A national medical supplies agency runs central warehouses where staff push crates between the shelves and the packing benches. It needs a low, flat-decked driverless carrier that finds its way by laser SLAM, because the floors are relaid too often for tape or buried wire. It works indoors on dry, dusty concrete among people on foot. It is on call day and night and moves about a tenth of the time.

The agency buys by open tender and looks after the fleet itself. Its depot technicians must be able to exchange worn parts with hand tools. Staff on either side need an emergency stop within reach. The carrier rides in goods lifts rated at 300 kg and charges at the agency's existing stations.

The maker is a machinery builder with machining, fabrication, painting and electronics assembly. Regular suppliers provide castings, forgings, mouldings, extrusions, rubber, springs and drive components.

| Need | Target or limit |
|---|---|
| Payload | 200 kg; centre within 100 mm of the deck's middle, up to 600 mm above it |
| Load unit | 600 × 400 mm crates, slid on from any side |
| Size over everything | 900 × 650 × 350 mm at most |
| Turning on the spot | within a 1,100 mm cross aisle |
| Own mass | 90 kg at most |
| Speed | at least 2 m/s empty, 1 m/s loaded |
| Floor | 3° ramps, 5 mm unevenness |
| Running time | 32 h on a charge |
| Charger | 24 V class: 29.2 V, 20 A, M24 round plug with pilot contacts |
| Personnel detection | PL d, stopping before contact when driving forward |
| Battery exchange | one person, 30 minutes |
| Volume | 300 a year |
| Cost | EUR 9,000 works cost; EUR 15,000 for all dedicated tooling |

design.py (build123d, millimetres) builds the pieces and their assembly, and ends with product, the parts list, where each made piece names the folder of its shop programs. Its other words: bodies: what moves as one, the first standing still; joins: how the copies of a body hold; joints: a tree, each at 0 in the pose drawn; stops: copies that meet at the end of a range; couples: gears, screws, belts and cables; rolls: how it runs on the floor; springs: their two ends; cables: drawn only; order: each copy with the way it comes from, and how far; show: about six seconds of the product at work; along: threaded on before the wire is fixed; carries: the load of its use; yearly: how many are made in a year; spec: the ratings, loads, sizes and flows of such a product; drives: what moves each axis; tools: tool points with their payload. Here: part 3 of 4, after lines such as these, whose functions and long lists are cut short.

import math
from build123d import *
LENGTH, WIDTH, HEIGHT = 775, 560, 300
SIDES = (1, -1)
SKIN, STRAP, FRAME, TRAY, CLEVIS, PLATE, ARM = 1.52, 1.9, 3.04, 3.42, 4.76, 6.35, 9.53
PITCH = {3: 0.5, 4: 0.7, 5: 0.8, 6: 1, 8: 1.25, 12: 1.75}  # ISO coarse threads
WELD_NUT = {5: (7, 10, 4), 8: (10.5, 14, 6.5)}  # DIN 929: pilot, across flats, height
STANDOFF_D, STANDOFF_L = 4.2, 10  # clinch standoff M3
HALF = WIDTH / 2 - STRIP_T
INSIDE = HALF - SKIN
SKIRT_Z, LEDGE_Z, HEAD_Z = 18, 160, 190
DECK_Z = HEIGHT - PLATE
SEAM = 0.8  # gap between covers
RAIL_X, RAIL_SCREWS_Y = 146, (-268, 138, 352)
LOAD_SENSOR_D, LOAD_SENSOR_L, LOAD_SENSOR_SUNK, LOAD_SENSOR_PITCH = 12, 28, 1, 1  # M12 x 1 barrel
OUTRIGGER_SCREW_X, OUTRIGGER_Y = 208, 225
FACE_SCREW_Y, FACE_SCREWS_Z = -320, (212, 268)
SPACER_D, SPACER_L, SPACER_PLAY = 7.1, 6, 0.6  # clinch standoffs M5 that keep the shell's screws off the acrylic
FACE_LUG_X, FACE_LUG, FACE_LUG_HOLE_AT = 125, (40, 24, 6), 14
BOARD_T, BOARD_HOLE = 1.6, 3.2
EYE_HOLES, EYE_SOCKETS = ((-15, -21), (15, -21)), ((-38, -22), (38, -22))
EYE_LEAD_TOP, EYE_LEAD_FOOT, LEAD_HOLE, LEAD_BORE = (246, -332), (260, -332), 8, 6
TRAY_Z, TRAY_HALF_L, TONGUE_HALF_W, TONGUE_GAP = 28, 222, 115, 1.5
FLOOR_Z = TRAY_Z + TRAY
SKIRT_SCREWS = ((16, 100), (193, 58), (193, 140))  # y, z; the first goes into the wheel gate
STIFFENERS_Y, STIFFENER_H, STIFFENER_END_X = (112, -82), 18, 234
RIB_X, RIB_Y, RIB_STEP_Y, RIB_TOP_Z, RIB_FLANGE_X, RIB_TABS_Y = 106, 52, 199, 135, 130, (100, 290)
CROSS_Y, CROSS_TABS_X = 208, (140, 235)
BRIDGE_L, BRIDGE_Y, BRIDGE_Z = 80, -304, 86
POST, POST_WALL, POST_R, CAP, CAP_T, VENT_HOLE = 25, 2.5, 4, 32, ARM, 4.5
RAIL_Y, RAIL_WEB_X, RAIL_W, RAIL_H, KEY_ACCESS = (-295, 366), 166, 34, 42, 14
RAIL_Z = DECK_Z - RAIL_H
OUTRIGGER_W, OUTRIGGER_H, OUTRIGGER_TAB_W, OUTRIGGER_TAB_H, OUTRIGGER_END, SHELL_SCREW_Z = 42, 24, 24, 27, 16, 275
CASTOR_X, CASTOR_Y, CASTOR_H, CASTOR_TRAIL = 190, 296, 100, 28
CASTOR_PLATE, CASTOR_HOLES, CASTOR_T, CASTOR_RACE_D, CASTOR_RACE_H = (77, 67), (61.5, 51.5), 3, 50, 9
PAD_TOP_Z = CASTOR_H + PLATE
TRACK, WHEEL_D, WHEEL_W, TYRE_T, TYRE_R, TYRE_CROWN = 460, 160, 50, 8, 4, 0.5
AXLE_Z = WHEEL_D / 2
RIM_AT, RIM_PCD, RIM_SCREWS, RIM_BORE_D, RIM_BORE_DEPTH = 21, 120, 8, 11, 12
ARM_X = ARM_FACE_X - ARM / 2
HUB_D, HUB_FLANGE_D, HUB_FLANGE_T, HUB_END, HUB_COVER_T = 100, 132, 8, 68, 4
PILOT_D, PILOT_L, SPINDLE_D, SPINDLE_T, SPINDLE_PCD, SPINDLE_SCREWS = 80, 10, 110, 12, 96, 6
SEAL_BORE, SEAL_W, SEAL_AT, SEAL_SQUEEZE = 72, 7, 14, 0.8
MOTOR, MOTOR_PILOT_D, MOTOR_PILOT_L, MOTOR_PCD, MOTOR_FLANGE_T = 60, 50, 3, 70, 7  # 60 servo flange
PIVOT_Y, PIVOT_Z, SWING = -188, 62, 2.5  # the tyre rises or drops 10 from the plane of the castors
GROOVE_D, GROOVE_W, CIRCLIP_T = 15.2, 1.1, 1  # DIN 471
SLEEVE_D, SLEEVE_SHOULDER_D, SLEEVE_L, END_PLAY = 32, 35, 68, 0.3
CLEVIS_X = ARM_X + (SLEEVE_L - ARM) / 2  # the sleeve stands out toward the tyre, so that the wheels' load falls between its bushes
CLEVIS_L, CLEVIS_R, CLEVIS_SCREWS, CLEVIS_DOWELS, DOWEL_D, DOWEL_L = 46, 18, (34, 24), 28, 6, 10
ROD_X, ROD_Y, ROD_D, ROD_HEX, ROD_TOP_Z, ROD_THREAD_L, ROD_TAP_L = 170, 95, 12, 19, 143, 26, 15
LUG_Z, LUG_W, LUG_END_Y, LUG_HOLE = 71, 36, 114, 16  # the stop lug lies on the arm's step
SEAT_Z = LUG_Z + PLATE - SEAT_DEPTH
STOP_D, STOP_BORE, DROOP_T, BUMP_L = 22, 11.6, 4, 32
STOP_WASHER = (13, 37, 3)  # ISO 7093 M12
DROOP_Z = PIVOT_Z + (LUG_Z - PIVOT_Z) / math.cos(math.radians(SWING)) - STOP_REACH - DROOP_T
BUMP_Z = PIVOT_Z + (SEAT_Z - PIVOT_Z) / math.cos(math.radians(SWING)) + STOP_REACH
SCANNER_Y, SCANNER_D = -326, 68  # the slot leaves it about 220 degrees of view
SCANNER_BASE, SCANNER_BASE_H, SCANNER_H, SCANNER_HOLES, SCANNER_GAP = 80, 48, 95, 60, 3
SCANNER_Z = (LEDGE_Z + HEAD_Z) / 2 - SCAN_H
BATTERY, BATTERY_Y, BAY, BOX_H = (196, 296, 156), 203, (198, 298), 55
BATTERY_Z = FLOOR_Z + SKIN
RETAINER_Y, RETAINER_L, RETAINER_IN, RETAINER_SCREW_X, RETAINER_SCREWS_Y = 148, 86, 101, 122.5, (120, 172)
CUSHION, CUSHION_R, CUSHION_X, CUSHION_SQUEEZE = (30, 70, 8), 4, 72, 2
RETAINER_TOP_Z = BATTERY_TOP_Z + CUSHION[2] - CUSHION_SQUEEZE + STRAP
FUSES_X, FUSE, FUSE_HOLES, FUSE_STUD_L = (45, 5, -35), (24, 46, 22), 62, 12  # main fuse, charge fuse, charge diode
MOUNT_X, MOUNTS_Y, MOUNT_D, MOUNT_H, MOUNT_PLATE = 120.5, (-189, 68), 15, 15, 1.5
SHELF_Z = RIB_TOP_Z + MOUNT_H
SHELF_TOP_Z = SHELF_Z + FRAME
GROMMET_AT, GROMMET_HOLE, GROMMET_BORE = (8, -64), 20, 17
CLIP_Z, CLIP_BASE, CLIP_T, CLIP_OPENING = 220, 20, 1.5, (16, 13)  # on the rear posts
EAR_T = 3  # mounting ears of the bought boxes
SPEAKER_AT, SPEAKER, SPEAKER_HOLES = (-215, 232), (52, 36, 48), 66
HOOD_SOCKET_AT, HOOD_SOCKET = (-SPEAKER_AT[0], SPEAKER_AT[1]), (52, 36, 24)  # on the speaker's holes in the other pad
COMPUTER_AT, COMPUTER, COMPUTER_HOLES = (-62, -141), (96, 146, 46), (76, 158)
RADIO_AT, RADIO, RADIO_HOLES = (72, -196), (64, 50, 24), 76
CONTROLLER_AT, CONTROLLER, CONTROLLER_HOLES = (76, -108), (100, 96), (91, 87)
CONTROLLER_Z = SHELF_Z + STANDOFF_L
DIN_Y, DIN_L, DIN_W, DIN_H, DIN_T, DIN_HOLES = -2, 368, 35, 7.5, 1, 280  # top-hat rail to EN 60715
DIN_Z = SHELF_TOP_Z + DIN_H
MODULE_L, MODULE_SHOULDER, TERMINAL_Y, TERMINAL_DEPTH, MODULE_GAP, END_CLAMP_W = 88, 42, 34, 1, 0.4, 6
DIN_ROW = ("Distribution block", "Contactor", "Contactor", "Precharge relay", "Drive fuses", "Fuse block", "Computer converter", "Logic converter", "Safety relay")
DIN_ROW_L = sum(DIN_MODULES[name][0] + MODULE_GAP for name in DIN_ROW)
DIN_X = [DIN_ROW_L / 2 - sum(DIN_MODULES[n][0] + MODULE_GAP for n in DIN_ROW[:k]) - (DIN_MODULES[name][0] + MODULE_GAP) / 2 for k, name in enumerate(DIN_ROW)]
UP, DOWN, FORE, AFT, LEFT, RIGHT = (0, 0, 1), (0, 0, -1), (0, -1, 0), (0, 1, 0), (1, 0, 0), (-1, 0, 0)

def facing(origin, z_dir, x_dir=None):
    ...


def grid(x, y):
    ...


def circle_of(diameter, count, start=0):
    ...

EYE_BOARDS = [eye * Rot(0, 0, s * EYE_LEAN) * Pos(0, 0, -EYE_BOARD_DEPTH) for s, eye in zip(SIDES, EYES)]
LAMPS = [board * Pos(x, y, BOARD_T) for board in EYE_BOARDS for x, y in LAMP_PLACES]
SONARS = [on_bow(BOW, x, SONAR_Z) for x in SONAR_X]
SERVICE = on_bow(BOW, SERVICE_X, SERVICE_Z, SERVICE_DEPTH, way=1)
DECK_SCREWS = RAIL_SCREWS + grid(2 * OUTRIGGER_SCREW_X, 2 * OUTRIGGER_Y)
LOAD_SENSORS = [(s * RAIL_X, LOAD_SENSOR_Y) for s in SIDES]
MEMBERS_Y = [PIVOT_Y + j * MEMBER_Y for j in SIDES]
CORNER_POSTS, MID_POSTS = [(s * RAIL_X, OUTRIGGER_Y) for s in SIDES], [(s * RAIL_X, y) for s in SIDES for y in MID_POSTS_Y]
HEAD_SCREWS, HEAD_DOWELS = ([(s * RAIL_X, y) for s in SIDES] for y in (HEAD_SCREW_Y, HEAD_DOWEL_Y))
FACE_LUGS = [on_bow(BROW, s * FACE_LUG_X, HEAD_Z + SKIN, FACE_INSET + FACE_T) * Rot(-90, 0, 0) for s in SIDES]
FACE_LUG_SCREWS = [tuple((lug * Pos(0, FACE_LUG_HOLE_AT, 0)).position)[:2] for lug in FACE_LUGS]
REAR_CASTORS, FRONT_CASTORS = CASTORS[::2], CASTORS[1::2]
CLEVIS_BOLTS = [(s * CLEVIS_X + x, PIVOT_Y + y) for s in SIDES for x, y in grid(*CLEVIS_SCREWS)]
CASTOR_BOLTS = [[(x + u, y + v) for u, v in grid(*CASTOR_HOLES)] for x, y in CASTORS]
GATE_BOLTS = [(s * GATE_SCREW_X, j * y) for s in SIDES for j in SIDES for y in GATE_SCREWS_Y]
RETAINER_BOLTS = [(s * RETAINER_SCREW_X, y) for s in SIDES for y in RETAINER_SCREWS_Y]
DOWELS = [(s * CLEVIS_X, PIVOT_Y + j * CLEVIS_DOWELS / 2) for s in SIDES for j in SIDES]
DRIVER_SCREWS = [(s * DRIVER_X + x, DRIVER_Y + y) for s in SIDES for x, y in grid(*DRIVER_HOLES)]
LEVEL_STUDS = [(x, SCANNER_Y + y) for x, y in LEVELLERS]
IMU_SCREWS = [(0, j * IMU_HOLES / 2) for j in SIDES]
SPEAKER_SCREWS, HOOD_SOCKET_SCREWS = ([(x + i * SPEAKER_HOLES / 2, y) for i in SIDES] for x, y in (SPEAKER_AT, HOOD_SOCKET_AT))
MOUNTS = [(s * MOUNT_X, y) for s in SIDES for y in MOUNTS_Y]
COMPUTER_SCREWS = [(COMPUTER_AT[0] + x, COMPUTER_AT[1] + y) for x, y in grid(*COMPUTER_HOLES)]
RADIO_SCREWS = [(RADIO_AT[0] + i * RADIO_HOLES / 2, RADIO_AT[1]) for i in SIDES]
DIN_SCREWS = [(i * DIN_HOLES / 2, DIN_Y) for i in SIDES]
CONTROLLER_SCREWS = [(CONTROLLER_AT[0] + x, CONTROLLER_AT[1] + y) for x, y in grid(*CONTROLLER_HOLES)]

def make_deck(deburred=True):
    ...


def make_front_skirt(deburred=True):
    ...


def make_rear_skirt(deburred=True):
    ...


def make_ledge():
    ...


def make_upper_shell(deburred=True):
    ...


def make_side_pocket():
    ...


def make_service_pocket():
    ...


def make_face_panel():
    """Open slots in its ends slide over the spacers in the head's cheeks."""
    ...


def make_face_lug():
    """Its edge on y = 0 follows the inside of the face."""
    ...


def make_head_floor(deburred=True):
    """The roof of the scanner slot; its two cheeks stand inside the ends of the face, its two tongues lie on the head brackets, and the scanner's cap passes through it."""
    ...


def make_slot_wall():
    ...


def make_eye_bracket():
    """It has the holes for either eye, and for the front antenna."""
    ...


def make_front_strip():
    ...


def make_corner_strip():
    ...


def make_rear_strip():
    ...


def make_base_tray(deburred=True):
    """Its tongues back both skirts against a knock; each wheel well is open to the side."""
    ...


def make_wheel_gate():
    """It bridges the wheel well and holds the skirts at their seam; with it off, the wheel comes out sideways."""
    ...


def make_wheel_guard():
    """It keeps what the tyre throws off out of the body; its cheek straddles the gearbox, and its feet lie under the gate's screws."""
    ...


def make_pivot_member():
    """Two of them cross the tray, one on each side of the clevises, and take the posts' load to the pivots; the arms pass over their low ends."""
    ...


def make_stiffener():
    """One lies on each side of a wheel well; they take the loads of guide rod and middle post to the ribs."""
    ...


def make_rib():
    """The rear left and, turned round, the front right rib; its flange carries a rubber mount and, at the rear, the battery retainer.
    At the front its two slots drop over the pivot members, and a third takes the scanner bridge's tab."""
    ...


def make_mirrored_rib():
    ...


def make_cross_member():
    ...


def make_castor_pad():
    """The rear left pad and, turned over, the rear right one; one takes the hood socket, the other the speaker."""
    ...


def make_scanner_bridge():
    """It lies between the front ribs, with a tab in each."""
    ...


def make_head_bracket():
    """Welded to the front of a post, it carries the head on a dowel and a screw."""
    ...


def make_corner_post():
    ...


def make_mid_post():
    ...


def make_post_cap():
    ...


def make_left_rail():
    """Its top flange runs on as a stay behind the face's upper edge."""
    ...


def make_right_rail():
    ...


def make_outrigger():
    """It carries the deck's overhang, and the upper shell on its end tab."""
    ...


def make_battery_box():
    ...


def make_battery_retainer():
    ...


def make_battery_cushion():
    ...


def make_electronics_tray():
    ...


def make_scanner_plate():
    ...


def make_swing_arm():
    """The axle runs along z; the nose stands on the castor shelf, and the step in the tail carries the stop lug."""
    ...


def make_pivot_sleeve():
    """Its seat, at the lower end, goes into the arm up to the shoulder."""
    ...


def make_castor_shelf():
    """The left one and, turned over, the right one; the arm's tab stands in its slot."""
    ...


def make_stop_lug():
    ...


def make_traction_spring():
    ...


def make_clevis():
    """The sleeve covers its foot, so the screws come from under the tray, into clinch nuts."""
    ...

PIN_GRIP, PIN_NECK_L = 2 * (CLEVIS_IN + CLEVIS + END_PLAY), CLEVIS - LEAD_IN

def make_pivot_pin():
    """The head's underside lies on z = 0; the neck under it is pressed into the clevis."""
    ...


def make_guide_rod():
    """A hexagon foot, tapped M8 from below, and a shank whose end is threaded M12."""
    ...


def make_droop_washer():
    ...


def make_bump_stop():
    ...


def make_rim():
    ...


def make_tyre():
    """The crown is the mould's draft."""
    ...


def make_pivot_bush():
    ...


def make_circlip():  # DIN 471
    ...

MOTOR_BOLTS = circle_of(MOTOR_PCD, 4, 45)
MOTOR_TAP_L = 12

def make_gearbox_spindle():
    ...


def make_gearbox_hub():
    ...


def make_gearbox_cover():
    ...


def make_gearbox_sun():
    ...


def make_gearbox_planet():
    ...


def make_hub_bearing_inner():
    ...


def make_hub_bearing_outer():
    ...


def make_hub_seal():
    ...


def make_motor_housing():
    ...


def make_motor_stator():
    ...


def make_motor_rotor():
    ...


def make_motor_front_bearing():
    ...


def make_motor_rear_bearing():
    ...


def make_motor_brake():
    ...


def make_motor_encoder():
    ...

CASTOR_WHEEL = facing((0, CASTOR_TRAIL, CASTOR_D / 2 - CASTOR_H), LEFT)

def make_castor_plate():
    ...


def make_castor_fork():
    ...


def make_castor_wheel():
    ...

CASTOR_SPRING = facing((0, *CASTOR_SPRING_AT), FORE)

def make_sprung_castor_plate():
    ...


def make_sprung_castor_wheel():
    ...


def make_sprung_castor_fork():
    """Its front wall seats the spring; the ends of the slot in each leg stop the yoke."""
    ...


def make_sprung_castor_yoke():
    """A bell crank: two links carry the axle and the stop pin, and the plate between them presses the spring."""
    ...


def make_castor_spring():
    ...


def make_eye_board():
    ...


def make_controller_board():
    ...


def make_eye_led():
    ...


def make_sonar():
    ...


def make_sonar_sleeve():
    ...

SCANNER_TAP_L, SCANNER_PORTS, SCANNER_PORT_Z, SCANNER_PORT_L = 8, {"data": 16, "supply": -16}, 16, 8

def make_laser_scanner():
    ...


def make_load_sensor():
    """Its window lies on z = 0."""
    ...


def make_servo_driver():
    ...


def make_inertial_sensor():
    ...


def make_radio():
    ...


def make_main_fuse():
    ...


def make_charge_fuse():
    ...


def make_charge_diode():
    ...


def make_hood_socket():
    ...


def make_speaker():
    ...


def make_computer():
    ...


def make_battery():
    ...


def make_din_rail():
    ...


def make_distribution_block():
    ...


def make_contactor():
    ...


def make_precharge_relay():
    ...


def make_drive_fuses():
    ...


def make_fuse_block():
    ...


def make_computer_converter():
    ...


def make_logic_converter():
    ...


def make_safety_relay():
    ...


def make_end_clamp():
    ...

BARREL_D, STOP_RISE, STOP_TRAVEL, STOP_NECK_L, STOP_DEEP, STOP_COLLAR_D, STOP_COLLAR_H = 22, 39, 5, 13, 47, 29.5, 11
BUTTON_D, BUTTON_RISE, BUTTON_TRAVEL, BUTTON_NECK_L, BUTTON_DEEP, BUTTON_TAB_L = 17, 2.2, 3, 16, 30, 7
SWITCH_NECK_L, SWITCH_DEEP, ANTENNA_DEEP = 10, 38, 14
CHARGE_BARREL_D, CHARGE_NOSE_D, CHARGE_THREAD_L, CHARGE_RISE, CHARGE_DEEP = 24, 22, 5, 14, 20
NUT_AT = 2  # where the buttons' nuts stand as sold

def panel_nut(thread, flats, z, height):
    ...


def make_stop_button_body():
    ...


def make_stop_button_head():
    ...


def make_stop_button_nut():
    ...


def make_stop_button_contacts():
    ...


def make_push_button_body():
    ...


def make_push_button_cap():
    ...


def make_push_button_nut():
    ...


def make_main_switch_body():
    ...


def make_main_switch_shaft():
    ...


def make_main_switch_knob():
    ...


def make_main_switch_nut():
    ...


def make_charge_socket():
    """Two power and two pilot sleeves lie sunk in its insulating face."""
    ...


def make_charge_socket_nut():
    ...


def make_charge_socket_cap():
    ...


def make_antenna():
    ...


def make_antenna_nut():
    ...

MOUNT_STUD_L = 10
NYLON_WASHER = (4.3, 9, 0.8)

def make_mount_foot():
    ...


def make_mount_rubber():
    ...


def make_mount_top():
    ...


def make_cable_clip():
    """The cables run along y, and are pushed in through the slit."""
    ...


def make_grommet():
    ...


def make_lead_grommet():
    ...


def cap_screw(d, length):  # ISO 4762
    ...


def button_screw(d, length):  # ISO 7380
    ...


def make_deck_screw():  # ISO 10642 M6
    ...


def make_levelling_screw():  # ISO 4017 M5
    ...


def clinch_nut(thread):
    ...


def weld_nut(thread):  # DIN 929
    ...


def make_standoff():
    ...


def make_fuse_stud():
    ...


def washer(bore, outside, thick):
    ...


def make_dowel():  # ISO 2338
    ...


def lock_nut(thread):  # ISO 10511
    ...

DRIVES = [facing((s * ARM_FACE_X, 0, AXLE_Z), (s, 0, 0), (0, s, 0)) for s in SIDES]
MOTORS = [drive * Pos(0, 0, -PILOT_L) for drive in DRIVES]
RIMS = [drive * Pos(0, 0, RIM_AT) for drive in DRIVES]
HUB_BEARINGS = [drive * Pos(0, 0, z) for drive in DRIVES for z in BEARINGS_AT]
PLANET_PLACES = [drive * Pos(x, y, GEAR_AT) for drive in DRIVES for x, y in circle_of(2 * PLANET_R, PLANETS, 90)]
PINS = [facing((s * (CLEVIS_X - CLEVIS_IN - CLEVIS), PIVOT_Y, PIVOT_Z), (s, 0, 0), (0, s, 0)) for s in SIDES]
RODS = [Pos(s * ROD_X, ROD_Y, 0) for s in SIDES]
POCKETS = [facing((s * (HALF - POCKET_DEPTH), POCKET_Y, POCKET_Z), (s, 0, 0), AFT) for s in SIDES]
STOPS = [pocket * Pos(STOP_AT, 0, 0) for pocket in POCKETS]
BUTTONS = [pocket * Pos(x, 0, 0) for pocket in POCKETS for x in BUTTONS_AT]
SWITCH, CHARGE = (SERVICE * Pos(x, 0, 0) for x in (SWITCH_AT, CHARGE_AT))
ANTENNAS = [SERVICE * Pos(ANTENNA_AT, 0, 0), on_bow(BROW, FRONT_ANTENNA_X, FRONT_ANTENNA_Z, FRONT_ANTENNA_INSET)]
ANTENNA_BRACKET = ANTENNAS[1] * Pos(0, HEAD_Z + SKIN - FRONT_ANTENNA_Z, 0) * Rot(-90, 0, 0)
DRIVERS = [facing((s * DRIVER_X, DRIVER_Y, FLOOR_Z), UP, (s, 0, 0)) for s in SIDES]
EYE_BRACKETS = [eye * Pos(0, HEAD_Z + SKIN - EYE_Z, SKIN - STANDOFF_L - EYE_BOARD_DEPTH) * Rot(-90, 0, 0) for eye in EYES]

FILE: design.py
EYE_SCREWS = [board * Pos(x, y, 0) for board in EYE_BOARDS for x, y in EYE_HOLES]
SKIRT_BOLTS = [facing((s * HALF, j * y, z), (s, 0, 0)) for j in (-1, 1) for s in SIDES for y, z in SKIRT_SCREWS]
SHELL_BOLTS = [facing((s * HALF, y, z), (s, 0, 0)) for s in SIDES for y, z in [(j * OUTRIGGER_Y, SHELL_SCREW_Z) for j in SIDES] + [(FACE_SCREW_Y, z) for z in FACE_SCREWS_Z]]
EAR_NUTS = [facing((s * (INSIDE - TRAY), j * y, z), (-s, 0, 0)) for ears in (SKIRT_SCREWS[1:], SKIRT_SCREWS[:1]) for s in SIDES for j in SIDES for y, z in ears]
TAB_NUTS = [facing((s * (INSIDE - FRAME), j * OUTRIGGER_Y, SHELL_SCREW_Z), (-s, 0, 0)) for s in SIDES for j in SIDES]
CLIPS = [facing((s * (RAIL_X + POST / 2), OUTRIGGER_Y, CLIP_Z), (s, 0, 0), UP) for s in SIDES]
SPACERS = [facing((s * (INSIDE - SPACER_L), FACE_SCREW_Y, z), (s, 0, 0)) for s in SIDES for z in FACE_SCREWS_Z]
FUSE_STUDS = [(x, RETAINER_Y + j * FUSE_HOLES / 2) for x in FUSES_X for j in SIDES]
TURNED = Rot(0, 0, 180)


def on(z, places, way=UP):
    return [facing((x, y, z), way, LEFT) for x, y in places]


def copies(shape, places):
    return [place * shape for place in places]


if __name__ == "__main__":
    assembly = Compound(children=[
        make_base_tray(),  # Base tray-1
        *copies(make_rib(), [Location(), TURNED]),  # Rib

        *copies(make_mirrored_rib(), [Location(), TURNED]),  # Mirrored rib
        *copies(make_cross_member(), [facing((0, CROSS_Y + FRAME / 2, 0), (0, -s, 0), (s, 0, 0)) for s in SIDES]),  # Cross member
        *copies(make_pivot_member(), [facing((0, y, FLOOR_Z), FORE, LEFT) for y in MEMBERS_Y]),  # Pivot member
        *copies(make_stiffener(), [facing((0, y, FLOOR_Z), (0, -s, 0), (s, 0, 0)) for y in STIFFENERS_Y for s in SIDES]),  # Stiffener
        Location((0, BATTERY_Y, BATTERY_Z)) * make_battery_box(),  # Battery box-1
        *copies(make_castor_pad(), [Location((0, 0, CASTOR_H + PLATE / 2), (0, turn, 0)) for turn in (0, 180)]),  # Castor pad
        Location((0, 0, BRIDGE_Z)) * make_scanner_bridge(),  # Scanner bridge-1
        *copies(make_corner_post(), on(PAD_TOP_Z, CORNER_POSTS)),  # Corner post
        *copies(make_mid_post(), on(FLOOR_Z, MID_POSTS)),  # Mid post
        *copies(make_post_cap(), on(RAIL_Z - CAP_T, CORNER_POSTS + MID_POSTS)),  # Post cap
        *copies(make_head_bracket(), on(HEAD_Z, [(s * RAIL_X, 0) for s in SIDES])),  # Head bracket
        *copies(make_dowel(), on(HEAD_Z - TRAY, HEAD_DOWELS)),  # Head dowel
        *copies(clinch_nut(6), on(TRAY_Z, GATE_BOLTS, DOWN)),  # Tray nut
        *copies(weld_nut(8), on(PAD_TOP_Z, CASTOR_BOLTS[0] + CASTOR_BOLTS[2])),  # Castor nut
        *copies(weld_nut(8), on(PAD_TOP_Z, CASTOR_BOLTS[1] + CASTOR_BOLTS[3])),  # Shelf nut
        *copies(weld_nut(5), EAR_NUTS + TAB_NUTS),  # Cover nut
        *copies(weld_nut(5), on(RIB_TOP_Z - FRAME, RETAINER_BOLTS, DOWN)),  # Retainer nut
        *copies(make_castor_plate(), on(CASTOR_H, FRONT_CASTORS)),  # Castor plate
        *copies(make_castor_fork(), on(CASTOR_H, FRONT_CASTORS)),  # Castor fork
        *copies(make_castor_wheel(), [place * CASTOR_WHEEL for place in on(CASTOR_H, FRONT_CASTORS)]),  # Castor wheel
        *copies(make_sprung_castor_plate(), on(CASTOR_H, REAR_CASTORS)),  # Sprung castor plate
        *copies(make_sprung_castor_fork(), on(CASTOR_H, REAR_CASTORS)),  # Sprung castor fork
        *copies(make_sprung_castor_yoke(), on(CASTOR_H, REAR_CASTORS)),  # Sprung castor yoke
        *copies(make_sprung_castor_wheel(), [place * CASTOR_WHEEL for place in on(CASTOR_H, REAR_CASTORS)]),  # Sprung castor wheel
        *copies(make_castor_spring(), [place * CASTOR_SPRING for place in on(CASTOR_H, REAR_CASTORS)]),  # Castor spring
        *copies(button_screw(8, 16), on(CASTOR_H - CASTOR_T, sum(CASTOR_BOLTS, []), DOWN)),  # Castor screw
        *copies(make_swing_arm(), [facing((s * ARM_X - ARM / 2, 0, AXLE_Z), LEFT, AFT) for s in SIDES]),  # Swing arm
        *copies(make_pivot_sleeve(), [facing((s * CLEVIS_X, PIVOT_Y, PIVOT_Z), (s, 0, 0)) for s in SIDES]),  # Pivot sleeve
        *copies(make_castor_shelf(), [Location((x, y, CASTOR_H + PLATE / 2), (0, turn, 0)) for (x, y), turn in zip(FRONT_CASTORS, (0, 180))]),  # Castor shelf
        *copies(make_stop_lug(), [rod * Pos(0, 0, LUG_Z) for rod in RODS]),  # Stop lug
        *copies(make_pivot_bush(), [facing((s * CLEVIS_X + i * SLEEVE_L / 2, PIVOT_Y, PIVOT_Z), (i, 0, 0)) for s in SIDES for i in SIDES]),  # Pivot bush
        *copies(make_clevis(), on(FLOOR_Z, [(s * CLEVIS_X, PIVOT_Y) for s in SIDES])),  # Clevis
        *copies(clinch_nut(6), on(FLOOR_Z + CLEVIS, CLEVIS_BOLTS)),  # Clevis nut
        *copies(make_dowel(), on(FLOOR_Z + CLEVIS - DOWEL_L, DOWELS)),  # Dowel
        *copies(button_screw(6, 12), on(TRAY_Z, CLEVIS_BOLTS, DOWN)),  # Clevis screw
        *copies(make_pivot_pin(), PINS),  # Pivot pin
        *copies(make_circlip(), [pin * Pos(0, 0, PIN_GRIP + (GROOVE_W - CIRCLIP_T) / 2) for pin in PINS]),  # Circlip
        *copies(make_guide_rod(), [rod * Pos(0, 0, FLOOR_Z) for rod in RODS]),  # Guide rod
        *copies(button_screw(8, 16), [rod * facing((0, 0, TRAY_Z), DOWN) for rod in RODS]),  # Rod screw
        *copies(make_droop_washer(), [rod * Pos(0, 0, DROOP_Z) for rod in RODS]),  # Droop washer
        *copies(make_traction_spring(), [rod * Pos(0, 0, SEAT_Z) for rod in RODS]),  # Traction spring
        *copies(make_bump_stop(), [rod * Pos(0, 0, BUMP_Z) for rod in RODS]),  # Bump stop
        *copies(washer(*STOP_WASHER), [rod * Pos(0, 0, BUMP_Z + BUMP_L) for rod in RODS]),  # Stop washer
        *copies(lock_nut(ROD_D), [rod * Pos(0, 0, BUMP_Z + BUMP_L + STOP_WASHER[2]) for rod in RODS]),  # Lock nut
        *copies(make_gearbox_spindle(), DRIVES),  # Gearbox spindle
        *copies(make_gearbox_hub(), DRIVES),  # Gearbox hub
        *copies(make_gearbox_cover(), DRIVES),  # Gearbox cover
        *copies(make_gearbox_sun(), DRIVES),  # Gearbox sun
        *copies(make_gearbox_planet(), PLANET_PLACES),  # Gearbox planet
        *copies(make_hub_bearing_inner(), HUB_BEARINGS),  # Hub bearing inner
        *copies(make_hub_bearing_outer(), HUB_BEARINGS),  # Hub bearing outer
        *copies(make_hub_seal(), [drive * Pos(0, 0, SEAL_AT) for drive in DRIVES]),  # Hub seal
        *copies(cap_screw(6, 20), [drive * facing((x, y, -ARM), DOWN) for drive in DRIVES for x, y in circle_of(SPINDLE_PCD, SPINDLE_SCREWS)]),  # Gearbox screw
        *copies(make_motor_housing(), MOTORS),  # Motor housing
        *copies(make_motor_stator(), MOTORS),  # Motor stator
        *copies(make_motor_rotor(), MOTORS),  # Motor rotor
        *copies(make_motor_front_bearing(), MOTORS),  # Motor front bearing
        *copies(make_motor_rear_bearing(), MOTORS),  # Motor rear bearing
        *copies(make_motor_brake(), MOTORS),  # Motor brake
        *copies(make_motor_encoder(), MOTORS),  # Motor encoder
        *copies(cap_screw(5, 16), [motor * facing((x, y, -MOTOR_FLANGE_T), DOWN) for motor in MOTORS for x, y in MOTOR_BOLTS]),  # Motor screw
        *copies(make_rim(), RIMS),  # Rim
        *copies(make_tyre(), RIMS),  # Tyre
        *copies(cap_screw(6, 45), [rim * Pos(x, y, WHEEL_W - RIM_BORE_DEPTH) for rim in RIMS for x, y in circle_of(RIM_PCD, RIM_SCREWS)]),  # Rim screw
        *copies(make_wheel_gate(), [Location(), TURNED]),  # Wheel gate
        *copies(make_wheel_guard(), [Location(), TURNED]),  # Wheel guard
        *copies(cap_screw(6, 16), on(FLOOR_Z + TRAY + SKIN, GATE_BOLTS)),  # Gate screw
        *copies(make_servo_driver(), DRIVERS),  # Servo driver
        Location((0, 0, FLOOR_Z)) * make_inertial_sensor(),  # Inertial sensor-1
        Location((*SPEAKER_AT, PAD_TOP_Z)) * make_speaker(),  # Speaker-1
        *copies(cap_screw(3, 6), on(FLOOR_Z + EAR_T, DRIVER_SCREWS + IMU_SCREWS)),  # Chassis screw
        *copies(cap_screw(4, 8), on(PAD_TOP_Z + EAR_T, SPEAKER_SCREWS)),  # Speaker screw
        Location((*HOOD_SOCKET_AT, PAD_TOP_Z)) * make_hood_socket(),  # Hood socket-1
        *copies(cap_screw(4, 8), on(PAD_TOP_Z + EAR_T, HOOD_SOCKET_SCREWS)),  # Socket screw
        *copies(make_cable_clip(), CLIPS),  # Cable clip
        Location((0, SCANNER_Y, SCANNER_Z)) * make_laser_scanner(),  # Laser scanner-1
        Location((0, SCANNER_Y, SCANNER_Z - CLEVIS)) * make_scanner_plate(),  # Scanner plate-1
        *copies(cap_screw(4, 10), on(SCANNER_Z - CLEVIS, [(x, SCANNER_Y + y) for x, y in grid(SCANNER_HOLES, SCANNER_HOLES)], DOWN)),  # Scanner screw
        *copies(make_levelling_screw(), on(BRIDGE_Z, LEVEL_STUDS, DOWN)),  # Levelling screw
        *copies(panel_nut(5, 8, 0, 4.7), on(SCANNER_Z - CLEVIS, LEVEL_STUDS, DOWN) + on(SCANNER_Z, LEVEL_STUDS)),  # Levelling nut
        Location((0, BATTERY_Y, BATTERY_Z)) * make_battery(),  # Battery-1
        Location((0, RETAINER_Y, RETAINER_TOP_Z)) * make_battery_retainer(),  # Battery retainer-1
        *copies(make_battery_cushion(), on(RETAINER_TOP_Z - STRAP - CUSHION[2], [(s * CUSHION_X, RETAINER_Y) for s in SIDES])),  # Battery cushion
        *copies(cap_screw(5, 10), on(RIB_TOP_Z + STRAP, RETAINER_BOLTS)),  # Retainer screw
        Location((FUSES_X[0], RETAINER_Y, RETAINER_TOP_Z)) * make_main_fuse(),  # Main fuse-1
        Location((FUSES_X[1], RETAINER_Y, RETAINER_TOP_Z)) * make_charge_fuse(),  # Charge fuse-1
        Location((FUSES_X[2], RETAINER_Y, RETAINER_TOP_Z)) * make_charge_diode(),  # Charge diode-1
        *copies(make_fuse_stud(), on(RETAINER_TOP_Z - STRAP, FUSE_STUDS)),  # Fuse stud
        *copies(lock_nut(4), on(RETAINER_TOP_Z + EAR_T, FUSE_STUDS)),  # Fuse nut
        *copies(make_mount_foot(), on(RIB_TOP_Z, MOUNTS)),  # Mount foot
        *copies(make_mount_rubber(), on(RIB_TOP_Z, MOUNTS)),  # Mount rubber
        *copies(make_mount_top(), on(RIB_TOP_Z, MOUNTS)),  # Mount top
        *copies(lock_nut(4), on(RIB_TOP_Z - FRAME, MOUNTS, DOWN) + on(SHELF_TOP_Z, MOUNTS)),  # Mount nut
        Location((0, 0, SHELF_Z)) * make_electronics_tray(),  # Electronics tray-1
        *copies(clinch_nut(4), on(SHELF_Z, COMPUTER_SCREWS + RADIO_SCREWS + DIN_SCREWS, DOWN)),  # Electronics nut
        Location((*GROMMET_AT, SHELF_TOP_Z)) * make_grommet(),  # Grommet-1
        Location((*COMPUTER_AT, SHELF_TOP_Z)) * make_computer(),  # Computer-1
        Location((*RADIO_AT, SHELF_TOP_Z)) * make_radio(),  # Radio-1
        Location((0, DIN_Y, SHELF_TOP_Z)) * make_din_rail(),  # DIN rail-1
        *copies(cap_screw(4, 8), on(SHELF_TOP_Z + EAR_T, COMPUTER_SCREWS + RADIO_SCREWS) + on(SHELF_TOP_Z + DIN_T, DIN_SCREWS)),  # Electronics screw
        Location((DIN_X[0], DIN_Y, DIN_Z)) * make_distribution_block(),  # Distribution block-1
        *copies(make_contactor(), on(DIN_Z, [(x, DIN_Y) for x in DIN_X[1:3]])),  # Contactor
        Location((DIN_X[3], DIN_Y, DIN_Z)) * make_precharge_relay(),  # Precharge relay-1
        Location((DIN_X[4], DIN_Y, DIN_Z)) * make_drive_fuses(),  # Drive fuses-1
        Location((DIN_X[5], DIN_Y, DIN_Z)) * make_fuse_block(),  # Fuse block-1
        Location((DIN_X[6], DIN_Y, DIN_Z)) * make_computer_converter(),  # Computer converter-1
        Location((DIN_X[7], DIN_Y, DIN_Z)) * make_logic_converter(),  # Logic converter-1
        Location((DIN_X[8], DIN_Y, DIN_Z)) * make_safety_relay(),  # Safety relay-1
        *copies(make_end_clamp(), on(DIN_Z, [(s * (DIN_ROW_L + END_CLAMP_W) / 2, DIN_Y) for s in SIDES])),  # End clamp
        Location((*CONTROLLER_AT, CONTROLLER_Z)) * make_controller_board(),  # Controller board-1
        *copies(make_standoff(), on(SHELF_Z, CONTROLLER_SCREWS) + [place * Pos(0, 0, -STANDOFF_L) for place in EYE_SCREWS]),  # Standoff
        *copies(cap_screw(3, 6), on(CONTROLLER_Z + BOARD_T, CONTROLLER_SCREWS) + [place * Pos(0, 0, BOARD_T) for place in EYE_SCREWS]),  # Board screw
        make_front_skirt(),  # Front skirt-1
        Location((0, 0, LEDGE_Z - SKIN)) * make_ledge(),  # Ledge-1
        make_rear_skirt(),  # Rear skirt-1
        *copies(button_screw(5, 10), SKIRT_BOLTS),  # Skirt screw
        *copies(make_sonar(), SONARS),  # Sonar
        *copies(make_sonar_sleeve(), SONARS),  # Sonar sleeve
        Location((0, 0, SKIRT_Z)) * make_front_strip(),  # Front strip-1
        Location((0, 0, SKIRT_Z)) * make_corner_strip(),  # Corner strip-1
        Location((0, 0, SKIRT_Z)) * make_rear_strip(),  # Rear strip-1
        Location((0, 0, HEAD_Z)) * make_head_floor(),  # Head floor-1
        Location((0, 0, LEDGE_Z + SEAM)) * make_slot_wall(),  # Slot wall-1
        *copies(make_lead_grommet(), on(LEDGE_Z, [EYE_LEAD_FOOT]) + on(HEAD_Z, [EYE_LEAD_TOP], DOWN)),  # Lead grommet
        *copies(washer(5, SPACER_D, SPACER_L), SPACERS),  # Cheek spacer
        *copies(clinch_nut(4), on(HEAD_Z, FACE_LUG_SCREWS, DOWN)),  # Face nut
        *copies(button_screw(5, 10), on(HEAD_Z + SKIN, HEAD_SCREWS)),  # Head screw
        *copies(make_eye_bracket(), [*EYE_BRACKETS, ANTENNA_BRACKET]),  # Eye bracket
        *copies(make_eye_board(), EYE_BOARDS),  # Eye board
        *copies(make_eye_led(), LAMPS),  # Eye LED
        make_face_panel(),  # Face panel-1
        *copies(make_face_lug(), FACE_LUGS),  # Face lug
        *copies(washer(*NYLON_WASHER), on(HEAD_Z + SKIN + FACE_LUG[2], FACE_LUG_SCREWS)),  # Face washer
        *copies(cap_screw(4, 10), on(HEAD_Z + SKIN + FACE_LUG[2] + NYLON_WASHER[2], FACE_LUG_SCREWS)),  # Face screw
        Location((0, 0, RAIL_Z)) * make_left_rail(),  # Left rail-1
        Location((0, 0, RAIL_Z)) * make_right_rail(),  # Right rail-1
        *copies(make_outrigger(), [Location((0, j * OUTRIGGER_Y, DECK_Z), (0, 0, turn)) for turn in (0, 180) for j in SIDES]),  # Outrigger
        *copies(clinch_nut(6), on(DECK_Z - FRAME, DECK_SCREWS, DOWN)),  # Deck nut
        *copies(make_load_sensor(), on(HEIGHT - LOAD_SENSOR_SUNK, LOAD_SENSORS)),  # Load sensor
        *copies(panel_nut(LOAD_SENSOR_D, 18, 0, 6), on(DECK_Z - FRAME, LOAD_SENSORS, DOWN)),  # Load sensor nut
        *copies(cap_screw(8, 12), on(RAIL_Z + FRAME, CORNER_POSTS + MID_POSTS)),  # Post screw
        make_upper_shell(),  # Upper shell-1
        *copies(make_side_pocket(), POCKETS),  # Side pocket
        SERVICE * make_service_pocket(),  # Service pocket-1
        *copies(button_screw(5, 10), SHELL_BOLTS),  # Shell screw
        *copies(make_stop_button_body(), STOPS),  # Stop button body
        *copies(make_stop_button_head(), STOPS),  # Stop button head
        *copies(make_stop_button_nut(), [place * Pos(0, 0, NUT_AT - SKIN) for place in STOPS]),  # Stop button nut
        *copies(make_stop_button_contacts(), STOPS),  # Stop button contacts
        *copies(make_push_button_body(), BUTTONS),  # Push button body
        *copies(make_push_button_cap(), BUTTONS),  # Push button cap
        *copies(make_push_button_nut(), [place * Pos(0, 0, NUT_AT - SKIN) for place in BUTTONS]),  # Push button nut
        SWITCH * make_main_switch_body(),  # Main switch body-1
        SWITCH * make_main_switch_shaft(),  # Main switch shaft-1
        SWITCH * make_main_switch_knob(),  # Main switch knob-1
        SWITCH * make_main_switch_nut(),  # Main switch nut-1
        CHARGE * make_charge_socket(),  # Charge socket-1
        CHARGE * make_charge_socket_nut(),  # Charge socket nut-1
        CHARGE * make_charge_socket_cap(),  # Charge socket cap-1
        *copies(make_antenna(), ANTENNAS),  # Antenna
        *copies(make_antenna_nut(), ANTENNAS),  # Antenna nut
        Location((0, 0, DECK_Z)) * make_deck(),  # Deck-1
        *copies(make_deck_screw(), on(HEIGHT, DECK_SCREWS)),  # Deck screw
    ])


# The product

STEEL, SHEET, ALUMINIUM = "mild steel S235", "steel DC01", "aluminium 5052-H32"
GREY, BLACK, CHASSIS, ZINC = "#8e8d84 paint", "black paint", "#3a3d42 paint", "zinc steel"
CASTOR = "heavy-duty swivel castor, top plate 77 x 67, 75 x 30 polyurethane on aluminium, 150 kg"
SPRUNG_CASTOR = "spring-loaded swivel castor, top plate 77 x 67, 75 x 30 polyurethane on aluminium, 150 kg; preload 450 N, 52 N/mm, travel 8"
GEARBOX = "planetary hub gearbox 10:1, 40 N m, 250 kg, sealed, for a 60 servo flange"
SERVO = "brushless servo motor 24 V 400 W, 1.27 N m (3.8 peak), 3000 rpm, with 1 N m spring brake and 2500-line safety encoder (PL d, two outputs)"
STOP = "emergency stop button 22 mm, 40 mm head, twist release, 2 NC"
BUTTON = "panel push button 22 mm, momentary, flush, 5 A"
MAIN_SWITCH = "battery main switch 100 A, 22 mm panel hole"
CHARGE_SOCKET = "round panel socket M24, female, touch-proof, two poles of 35 A and two pilot contacts, with rubber cap"
WIFI = "Wi-Fi puck antenna 2.4 and 5 GHz, M12 stud"
SONAR = "ultrasonic sensor 40 kHz, 5 V 0.1 W, in a rubber sleeve"
MOUNT = "rubber buffer mount 15 x 15 M4, two studs 10 mm"
WELD_ON = "hexagon weld nut DIN 929 M{}, unplated steel"
STRIP = "self-adhesive contact strip 22 x 4, safety switch 24 V, {} long"


def made(name, material, finish, **more):
    return {name: {"folder": name.lower().replace(" ", "_"), "material": material, "finish": finish, **more}}


def bought(name, sold_as, material, finish, grams, **more):
    return {name: {"bought": sold_as, "material": material, "finish": finish, "grams": grams, **more}}


def thread(d, z0, z1, places=((0, 0),), male=False, pitch=None):
    return [{"male": male, "d": d, "pitch": pitch or PITCH[d], "from": [x, y, z0], "to": [x, y, z1]} for x, y in places]


def some(name, *numbers):
    return [f"{name}-{k}" for k in numbers]


def every(name, count):
    return some(name, *range(1, count + 1))


def share(name, each, k):
    """The copies that belong to the k-th of several like assemblies."""
    return some(name, *range(each * (k - 1) + 1, each * k + 1))


def put(names, way=None, travel=320, **more):
    step = {"put": [names] if isinstance(names, str) else names, **more}
    return {**step, "from": list(way), "travel": travel} if way else step


def group(name, steps):
    return {"group": name, "steps": steps}


def out_of(place, sign=1):
    return tuple(round(v, 6) for v in Plane(place).z_dir * sign)


def point(place, x=0, y=0, z=0):
    return [round(v, 3) for v in (place * Pos(x, y, z)).position]


def inside_rear(travel):
    """The way out for what comes from inside the shell to the service pocket."""
    return [[round(travel * v, 4) for v in out_of(SERVICE, -1)], [0, 0, 140]]


def joined(names, to, how):
    return [[name, to, how] for name in names]


SIDE_NAMES = ("left", "right")
CASTOR_WHEELS = {f"{end} {side}": f"{wheel}-{k}" for k, side in enumerate(SIDE_NAMES, 1) for end, wheel in (("rear", "Sprung castor wheel"), ("front", "Castor wheel"))}
SPRUNG_CASTOR_PARTS = ("Sprung castor plate", "Sprung castor fork", "Sprung castor yoke", "Sprung castor wheel", "Castor spring")
MOTOR_PARTS = ("Motor housing", "Motor stator", "Motor front bearing", "Motor rear bearing", "Motor brake", "Motor encoder")
RIB_OF_CORNER = ("Rib-1", "Mirrored rib-2", "Mirrored rib-1", "Rib-2")
REAR_RIBS, FRONT_RIBS = RIB_OF_CORNER[::2], RIB_OF_CORNER[1::2]
WELD_NUTS = [  # a piece, the nuts that it gets before it goes into its weldment, and their way in
    *[(f"{plate}-{k}", share(nut, 4, k), [[0, 0, 20]]) for plate, nut in (("Castor pad", "Castor nut"), ("Castor shelf", "Shelf nut")) for k in (1, 2)],
    *[(piece, nuts, [[-s * 10, 0, 0], [0, 0, 120]]) for k, s in enumerate(SIDES, 1) for piece, nuts in (("Base tray-1", share("Cover nut", 4, k)), (f"Wheel gate-{k}", share("Cover nut", 2, k + 4)))],
    *[(f"Outrigger-{k}", some("Cover nut", 12 + k), [[-s * 3, 0, 0], [0, 0, -30]]) for k, s in enumerate((1, 1, -1, -1), 1)],
    *[(rib, share("Retainer nut", 2, k), [[0, 0, -120]]) for k, rib in enumerate(REAR_RIBS, 1)],
]
DIN_COPIES = [f"{name}-{DIN_ROW[:k].count(name)}" for k, name in enumerate(DIN_ROW, 1)]

pieces = {
    **made("Base tray", STEEL, CHASSIS), **made("Rib", STEEL, CHASSIS), **made("Mirrored rib", STEEL, CHASSIS), **made("Cross member", STEEL, CHASSIS),
    **made("Stiffener", STEEL, CHASSIS), **made("Wheel gate", STEEL, CHASSIS), **made("Battery box", SHEET, CHASSIS), **made("Castor pad", STEEL, CHASSIS), **made("Pivot member", STEEL, CHASSIS),
    **made("Scanner bridge", STEEL, CHASSIS, threads=thread(5, 0, CLEVIS, LEVEL_STUDS)), **made("Head bracket", STEEL, CHASSIS), **made("Wheel guard", ALUMINIUM, "aluminium"),
    **made("Corner post", STEEL, CHASSIS), **made("Mid post", STEEL, CHASSIS), **made("Post cap", STEEL, CHASSIS),
    **made("Left rail", STEEL, CHASSIS, threads=thread(LOAD_SENSOR_D, RAIL_H - FRAME, RAIL_H, LOAD_SENSORS[:1], pitch=LOAD_SENSOR_PITCH)),
    **made("Right rail", STEEL, CHASSIS, threads=thread(LOAD_SENSOR_D, RAIL_H - FRAME, RAIL_H, LOAD_SENSORS[1:], pitch=LOAD_SENSOR_PITCH)), **made("Outrigger", STEEL, CHASSIS),

    **made("Swing arm", STEEL, ZINC), **made("Pivot sleeve", STEEL, ZINC), **made("Castor shelf", STEEL, ZINC), **made("Stop lug", STEEL, ZINC), **made("Clevis", STEEL, ZINC),
    **made("Pivot pin", "steel C45", "steel"), **made("Guide rod", "free-cutting steel 11SMnPb30", ZINC),
    **made("Droop washer", "rubber NBR", "black rubber"), **made("Rim", "aluminium 6061-T6", "black anodised aluminium"), **made("Tyre", "TPU", "#d9581e plastic"),
    **made("Scanner plate", ALUMINIUM, "aluminium"), **made("Electronics tray", ALUMINIUM, "aluminium"),
    **made("Battery retainer", SHEET, ZINC), **made("Battery cushion", "foam", "black foam"),
    **made("Controller board", "FR4", "green"), **made("Eye board", "FR4", "black"),
    **made("Front skirt", SHEET, GREY), **made("Rear skirt", SHEET, GREY), **made("Ledge", SHEET, GREY),
    **made("Upper shell", SHEET, GREY), **made("Side pocket", SHEET, GREY), **made("Service pocket", SHEET, GREY),
    **made("Head floor", SHEET, BLACK), **made("Slot wall", SHEET, BLACK), **made("Eye bracket", SHEET, BLACK),
    **made("Face panel", "acrylic", "black plastic"), **made("Face lug", "acrylic", "black plastic"), **made("Deck", ALUMINIUM, "#e6e4e8 anodised aluminium"),
    **made("Traction spring", "spring steel", "blackened steel"),
    **bought("Castor plate", CASTOR, "steel", ZINC, 165), **bought("Castor fork", CASTOR, "steel", ZINC, 230), **bought("Castor wheel", CASTOR, "polyurethane on aluminium", "dark grey plastic", 190),
    **bought("Sprung castor plate", SPRUNG_CASTOR, "steel", ZINC, 165), **bought("Sprung castor fork", SPRUNG_CASTOR, "steel", ZINC, 410), **bought("Sprung castor yoke", SPRUNG_CASTOR, "steel", ZINC, 170),
    **bought("Sprung castor wheel", SPRUNG_CASTOR, "polyurethane on aluminium", "dark grey plastic", 190), **bought("Castor spring", SPRUNG_CASTOR, "spring steel", "blue paint", 55),
    **bought("Pivot bush", "flanged sintered bush 16 x 22 x 16, flange 28 x 3", "sintered bronze", "bronze", 24),
    **bought("Circlip", "shaft circlip DIN 471 16 x 1, groove 15.2 x 1.1", "spring steel", "blackened steel", 0.8),
    **bought("Bump stop", "hollow polyurethane buffer 22 x 32 for a 12 mm rod, 90 Shore A", "rubber", "#d8c79a rubber", 10),
    **bought("Stop washer", "large or penny washer ISO7093 M12, 37 x 3, zinc steel", "steel", ZINC, 22),
    **bought("Gearbox spindle", GEARBOX, "steel", "dark grey paint", 1300, threads=thread(6, 0, SPINDLE_T, circle_of(SPINDLE_PCD, SPINDLE_SCREWS)) + thread(5, -PILOT_L, MOTOR_TAP_L - PILOT_L, MOTOR_BOLTS)),
    **bought("Gearbox hub", GEARBOX, "steel", "blackened steel", 900, threads=thread(6, RIM_AT, RIM_AT - HUB_FLANGE_T, circle_of(RIM_PCD, RIM_SCREWS))),
    **bought("Gearbox cover", GEARBOX, "aluminium", "black paint", 85), **bought("Gearbox sun", GEARBOX, "steel", "steel", 140), **bought("Gearbox planet", GEARBOX, "steel", "steel", 110),
    **bought("Hub bearing inner", GEARBOX, "bearing steel", "steel", 60), **bought("Hub bearing outer", GEARBOX, "bearing steel", "steel", 70), **bought("Hub seal", GEARBOX, "rubber NBR", "black rubber", 12),
    **bought("Motor housing", SERVO, "aluminium", "black paint", 370), **bought("Motor stator", SERVO, "steel", "copper", 520), **bought("Motor rotor", SERVO, "steel", "steel", 380),
    **bought("Motor front bearing", SERVO, "bearing steel", "steel", 30), **bought("Motor rear bearing", SERVO, "bearing steel", "steel", 19),
    **bought("Motor brake", SERVO, "steel", "dark grey paint", 400), **bought("Motor encoder", SERVO, "PA6", "black plastic", 70),
    **bought("Servo driver", "servo driver 24 V, 25 A (70 peak), CAN, with separate logic and brake supplies, quick stop input and two-channel safe torque off (PL e)", "aluminium", "black paint", 330),
    **bought("Inertial sensor", "inertial sensor module, six axes, 5 V 0.2 W, serial", "aluminium", "red paint", 45),
    **bought("Speaker", "boxed speaker 8 ohm 2 W", "ABS", "black plastic", 80),
    **bought("Laser scanner", "safety laser scanner type 3, PL d, 270 deg, protective field 5 m, range 20 m, 24 V 6 W, Ethernet, two OSSD outputs, two-channel field select", "PC", "black plastic", 500,
             threads=thread(4, 0, SCANNER_TAP_L, grid(SCANNER_HOLES, SCANNER_HOLES))),
    **bought("Load sensor", "diffuse photoelectric sensor M12 x 1, short barrel, 200 mm, 24 V 0.3 W, two opposite outputs", "stainless steel 304", "stainless steel", 15,
             threads=thread(LOAD_SENSOR_D, 0, -LOAD_SENSOR_L, male=True, pitch=LOAD_SENSOR_PITCH)),
    **bought("Battery", "lithium iron phosphate battery 25.6 V 60 Ah, with protection board (60 A, 150 peak; charge 20 A) and thermistors", "ABS", "#24406e plastic", 12500),
    **bought("Main fuse", "bolt-down fuse 60 A 58 V in its holder", "PA6", "black plastic", 45), **bought("Charge fuse", "bolt-down fuse 25 A 58 V in its holder", "PA6", "black plastic", 45),
    **bought("Charge diode", "bolt-down ideal diode module 40 A 60 V", "PA6", "black plastic", 45),
    **bought("Hood socket", "power connector block, four poles of 75 A, with keyed plugs", "PA6", "grey plastic", 90),
    **bought("Computer", "fanless computer 12 V 15 W, two Ethernet ports, RS-232", "aluminium", "dark grey paint", 750),
    **bought("Radio", "Wi-Fi client module 12 V 2 W, Ethernet, two antenna ports", "aluminium", "#d8d8d4 paint", 110),
    **bought("DIN rail", "DIN rail 35 x 7.5, 368 long", "steel", ZINC, 120), **bought("End clamp", "DIN rail end clamp", "PA6", "grey plastic", 8),
    **bought("Distribution block", "DIN rail distribution block, two poles, 125 A", "PA6", "grey plastic", 130),
    **bought("Contactor", "DIN rail DC contactor 63 A (150 peak), coil 24 V 2 W, with mirror contact", "PA6", "#e2e2dc plastic", 220),
    **bought("Precharge relay", "precharge module: fused relay and 4.7 ohm pulse resistor, coil 24 V 0.5 W", "PA6", "grey plastic", 70),
    **bought("Drive fuses", "holder with two 30 A cartridge fuses, inputs bridged", "PA6", "#e2e2dc plastic", 120),
    **bought("Fuse block", "DIN rail fuse block, five ways of 3 A, with return terminals", "PA6", "grey plastic", 115),
    **bought("Computer converter", "DIN rail DC converter 24 V to 12 V, 30 W", "PC", "#4a5560 plastic", 120),
    **bought("Logic converter", "DIN rail DC converter 24 V to 5 V, 15 W", "PC", "#4a5560 plastic", 70),
    **bought("Safety relay", "DIN rail configurable safety relay PL e, 24 V 4 W, with speed monitor for two encoders, 24 inputs, 8 outputs of 2 A and 12 signal outputs, on twenty plugs", "PA6", "yellow plastic", 450),
    **bought("Mount foot", MOUNT, "steel", ZINC, 3, threads=thread(4, 0, -MOUNT_STUD_L, male=True)), **bought("Mount rubber", MOUNT, "rubber", "black rubber", 2.4, flexible=True),
    **bought("Mount top", MOUNT, "steel", ZINC, 3, threads=thread(4, MOUNT_H, MOUNT_H + MOUNT_STUD_L, male=True)),
    **bought("Castor nut", WELD_ON.format(8), "steel", CHASSIS, 6, threads=thread(8, -0.8, WELD_NUT[8][2])),
    **bought("Shelf nut", WELD_ON.format(8), "steel", ZINC, 6, threads=thread(8, -0.8, WELD_NUT[8][2])),
    **bought("Cover nut", WELD_ON.format(5), "steel", CHASSIS, 2, threads=thread(5, -0.8, WELD_NUT[5][2])),
    **bought("Retainer nut", WELD_ON.format(5), "steel", CHASSIS, 2, threads=thread(5, -0.8, WELD_NUT[5][2])),
    **bought("Cable clip", "self-adhesive nylon cable clip 20 x 20, opening 16 x 13", "PA6", "black plastic", 1.3),
    **bought("Grommet", "nylon snap grommet for a 20 mm hole, 17 bore, 3 mm panel", "PA6", "black plastic", 1, flexible=True),
    **bought("Lead grommet", "nylon snap grommet for an 8 mm hole, 6 bore, 1.5 mm panel", "PA6", "black plastic", 0.2, flexible=True),
    **bought("Sonar", SONAR, "aluminium", "#1c1a17 paint", 9), **bought("Sonar sleeve", SONAR, "rubber", "#35332e rubber", 1.5),
    **bought("Front strip", STRIP.format(830), "rubber", "#cfcfc8 rubber", 85), **bought("Corner strip", STRIP.format(430), "rubber", "#cfcfc8 rubber", 45),
    **bought("Rear strip", STRIP.format(1270), "rubber", "#cfcfc8 rubber", 130),
    **bought("Eye LED", "violet LED 8 mm, diffused, 3 V 20 mA", "acrylic", "#d63cff plastic", 0.7),
    **bought("Stop button body", STOP, "PA6", "yellow plastic", 14, threads=thread(BARREL_D, -STOP_NECK_L, -0.5, male=True, pitch=1.5)),
    **bought("Stop button head", STOP, "PA6", "red plastic", 14), **bought("Stop button contacts", STOP, "PA6", "grey plastic", 28),
    **bought("Stop button nut", STOP, "PA6", "grey plastic", 4, threads=thread(BARREL_D, -NUT_AT - 6, -NUT_AT, pitch=1.5)),
    **bought("Push button body", BUTTON, "stainless steel 304", "stainless steel", 29, threads=thread(BARREL_D, 0, -BUTTON_NECK_L, male=True, pitch=1)),
    **bought("Push button cap", BUTTON, "stainless steel 304", "stainless steel", 4.8),
    **bought("Push button nut", BUTTON, "brass", "nickel", 5, threads=thread(BARREL_D, -NUT_AT, -NUT_AT - 3, pitch=1)),
    **bought("Main switch body", MAIN_SWITCH, "PA6", "black plastic", 110, threads=thread(BARREL_D, -SKIN, SWITCH_NECK_L, male=True, pitch=1.5)),
    **bought("Main switch shaft", MAIN_SWITCH, "PA6", "black plastic", 4),
    **bought("Main switch knob", MAIN_SWITCH, "PA6", "red plastic", 10), **bought("Main switch nut", MAIN_SWITCH, "PA6", "black plastic", 2, threads=thread(BARREL_D, 0, 4, pitch=1.5)),
    **bought("Charge socket", CHARGE_SOCKET, "PA6", "black plastic", 30, threads=thread(CHARGE_BARREL_D, -SKIN, CHARGE_THREAD_L, male=True, pitch=1)),
    **bought("Charge socket nut", CHARGE_SOCKET, "brass", "nickel", 4.5, threads=thread(CHARGE_BARREL_D, 0, 3, pitch=1)),
    **bought("Charge socket cap", CHARGE_SOCKET, "rubber", "black rubber", 3.5),
    **bought("Antenna", WIFI, "ABS", "black plastic", 35, threads=thread(12, 0, -ANTENNA_DEEP, male=True, pitch=1)),
    **bought("Antenna nut", WIFI, "brass", "nickel", 4, threads=thread(12, -SKIN, -SKIN - 4, pitch=1)),
    **{name: {"bought": size, "finish": "stainless steel"} for name, size in {"Deck screw": "ISO10642 M6x16", "Skirt screw": "ISO7380 M5x10", "Shell screw": "ISO7380 M5x10"}.items()},
    **{name: {"bought": size} for name, size in {
        "Castor screw": "ISO7380 M8x16", "Post screw": "ISO4762 M8x12", "Rod screw": "ISO7380 M8x16", "Lock nut": "ISO7040 M12", "Load sensor nut": "ISO4035 M12x1", "Dowel": "ISO2338 6x10",
        "Clevis screw": "ISO7380 M6x12", "Clevis nut": "CLINCH M6", "Gate screw": "ISO4762 M6x16", "Gearbox screw": "ISO4762 M6x20", "Rim screw": "ISO4762 M6x45",
        "Motor screw": "ISO4762 M5x16", "Levelling screw": "ISO4017 M5x35", "Levelling nut": "ISO4032 M5", "Retainer screw": "ISO4762 M5x10",
        "Chassis screw": "ISO4762 M3x6", "Speaker screw": "ISO4762 M4x8", "Electronics screw": "ISO4762 M4x8", "Socket screw": "ISO4762 M4x8", "Scanner screw": "ISO4762 M4x10", "Mount nut": "ISO10511 M4",
        "Board screw": "ISO4762 M3x6", "Standoff": "STANDOFF M3x10", "Tray nut": "CLINCH M6", "Deck nut": "CLINCH M6", "Cheek spacer": "STANDOFF M5x6",
        "Fuse stud": "STUD M4x12", "Fuse nut": "ISO10511 M4", "Electronics nut": "CLINCH M4",
        "Head dowel": "ISO2338 6x10", "Head screw": "ISO7380 M5x10", "Face screw": "ISO4762 M4x10", "Face washer": "NYLON M4", "Face nut": "CLINCH M4",
    }.items()},
}

# Chassis, rails and arms are MIG welded; ledge, pockets and slot wall are TIG stitched; the eye brackets are spot welded, and the nuts projection welded.
# Every screw and plain nut gets medium thread locker, except those beside the acrylic; its lugs are annealed and solvent cemented.
joins = [
    *[[nut, piece, "weld"] for piece, nuts, _ in WELD_NUTS for nut in nuts],
    *joined([*RIB_OF_CORNER, *every("Cross member", 2), *every("Pivot member", 2), *every("Stiffener", 4), *every("Mid post", 4), "Battery box-1"], "Base tray-1", "weld"),
    *[[stiffener, rib, "weld"] for stiffener, rib in zip(every("Stiffener", 4), REAR_RIBS + FRONT_RIBS)], *[[f"Cable clip-{k}", f"Corner post-{k}", "glue"] for k in (1, 2)],
    *[[name, f"Castor pad-{k}", "weld"] for k, rib in enumerate(REAR_RIBS, 1) for name in (rib, f"Cross member-{k}", f"Corner post-{k}")],
    *[[name, f"Pivot member-{k}", "weld"] for k in (1, 2) for name in FRONT_RIBS], *joined(FRONT_RIBS, "Scanner bridge-1", "weld"),
    *joined(some("Mid post", 2, 4), "Pivot member-1", "weld"), ["Mid post-1", "Stiffener-3", "weld"], ["Mid post-3", "Stiffener-4", "weld"],
    *[[cap, post_copy, "weld"] for cap, post_copy in zip(every("Post cap", 6), every("Corner post", 2) + every("Mid post", 4))],
    *[join for k in (1, 2) for join in ([f"Head bracket-{k}", f"Mid post-{2 * k}", "weld"], [f"Head dowel-{k}", f"Head bracket-{k}", "press"])],
    *joined(some("Outrigger", 1, 2), "Left rail-1", "weld"), *joined(some("Outrigger", 3, 4), "Right rail-1", "weld"),
    *joined(share("Deck nut", 3, 1), "Left rail-1", "press"), *joined(share("Deck nut", 3, 2), "Right rail-1", "press"),
    *[[f"Deck nut-{6 + k}", f"Outrigger-{k}", "press"] for k in (1, 2, 3, 4)],
    *joined(every("Tray nut", 8), "Base tray-1", "press"), *joined(every("Fuse stud", 6), "Battery retainer-1", "press"),
    *joined(every("Battery cushion", 2), "Battery retainer-1", "glue"),
    *joined(every("Electronics nut", 8) + every("Standoff", 4), "Electronics tray-1", "press"), *joined(DIN_COPIES + every("End clamp", 2), "DIN rail-1", "snap"),
    ["Grommet-1", "Electronics tray-1", "snap"], ["Lead grommet-1", "Ledge-1", "snap"], ["Lead grommet-2", "Head floor-1", "snap"],
    ["Ledge-1", "Front skirt-1", "weld"], *joined(every("Sonar sleeve", 4), "Front skirt-1", "press"),
    *joined(["Front strip-1", "Corner strip-1"], "Front skirt-1", "glue"), ["Rear strip-1", "Rear skirt-1", "glue"],
    *joined(["Slot wall-1", *every("Eye bracket", 3)], "Head floor-1", "weld"), *joined(every("Cheek spacer", 4) + every("Face nut", 2), "Head floor-1", "press"),
    *joined(every("Face lug", 2), "Face panel-1", "glue"),
    *joined([*every("Side pocket", 2), "Service pocket-1"], "Upper shell-1", "weld"), ["Main switch knob-1", "Main switch shaft-1", "press"],
]
bodies, joints, couples, stops, springs, drives, bench = {"frame": ["Base tray-1"]}, [], [], [], [], [], []
nut_welding = [
    group(f"{piece} with nuts", [put(piece), *[put(nuts, path=way) for on_piece, nuts, way in WELD_NUTS if on_piece == piece]])
    for piece in dict.fromkeys(piece for piece, _, _ in WELD_NUTS)
]
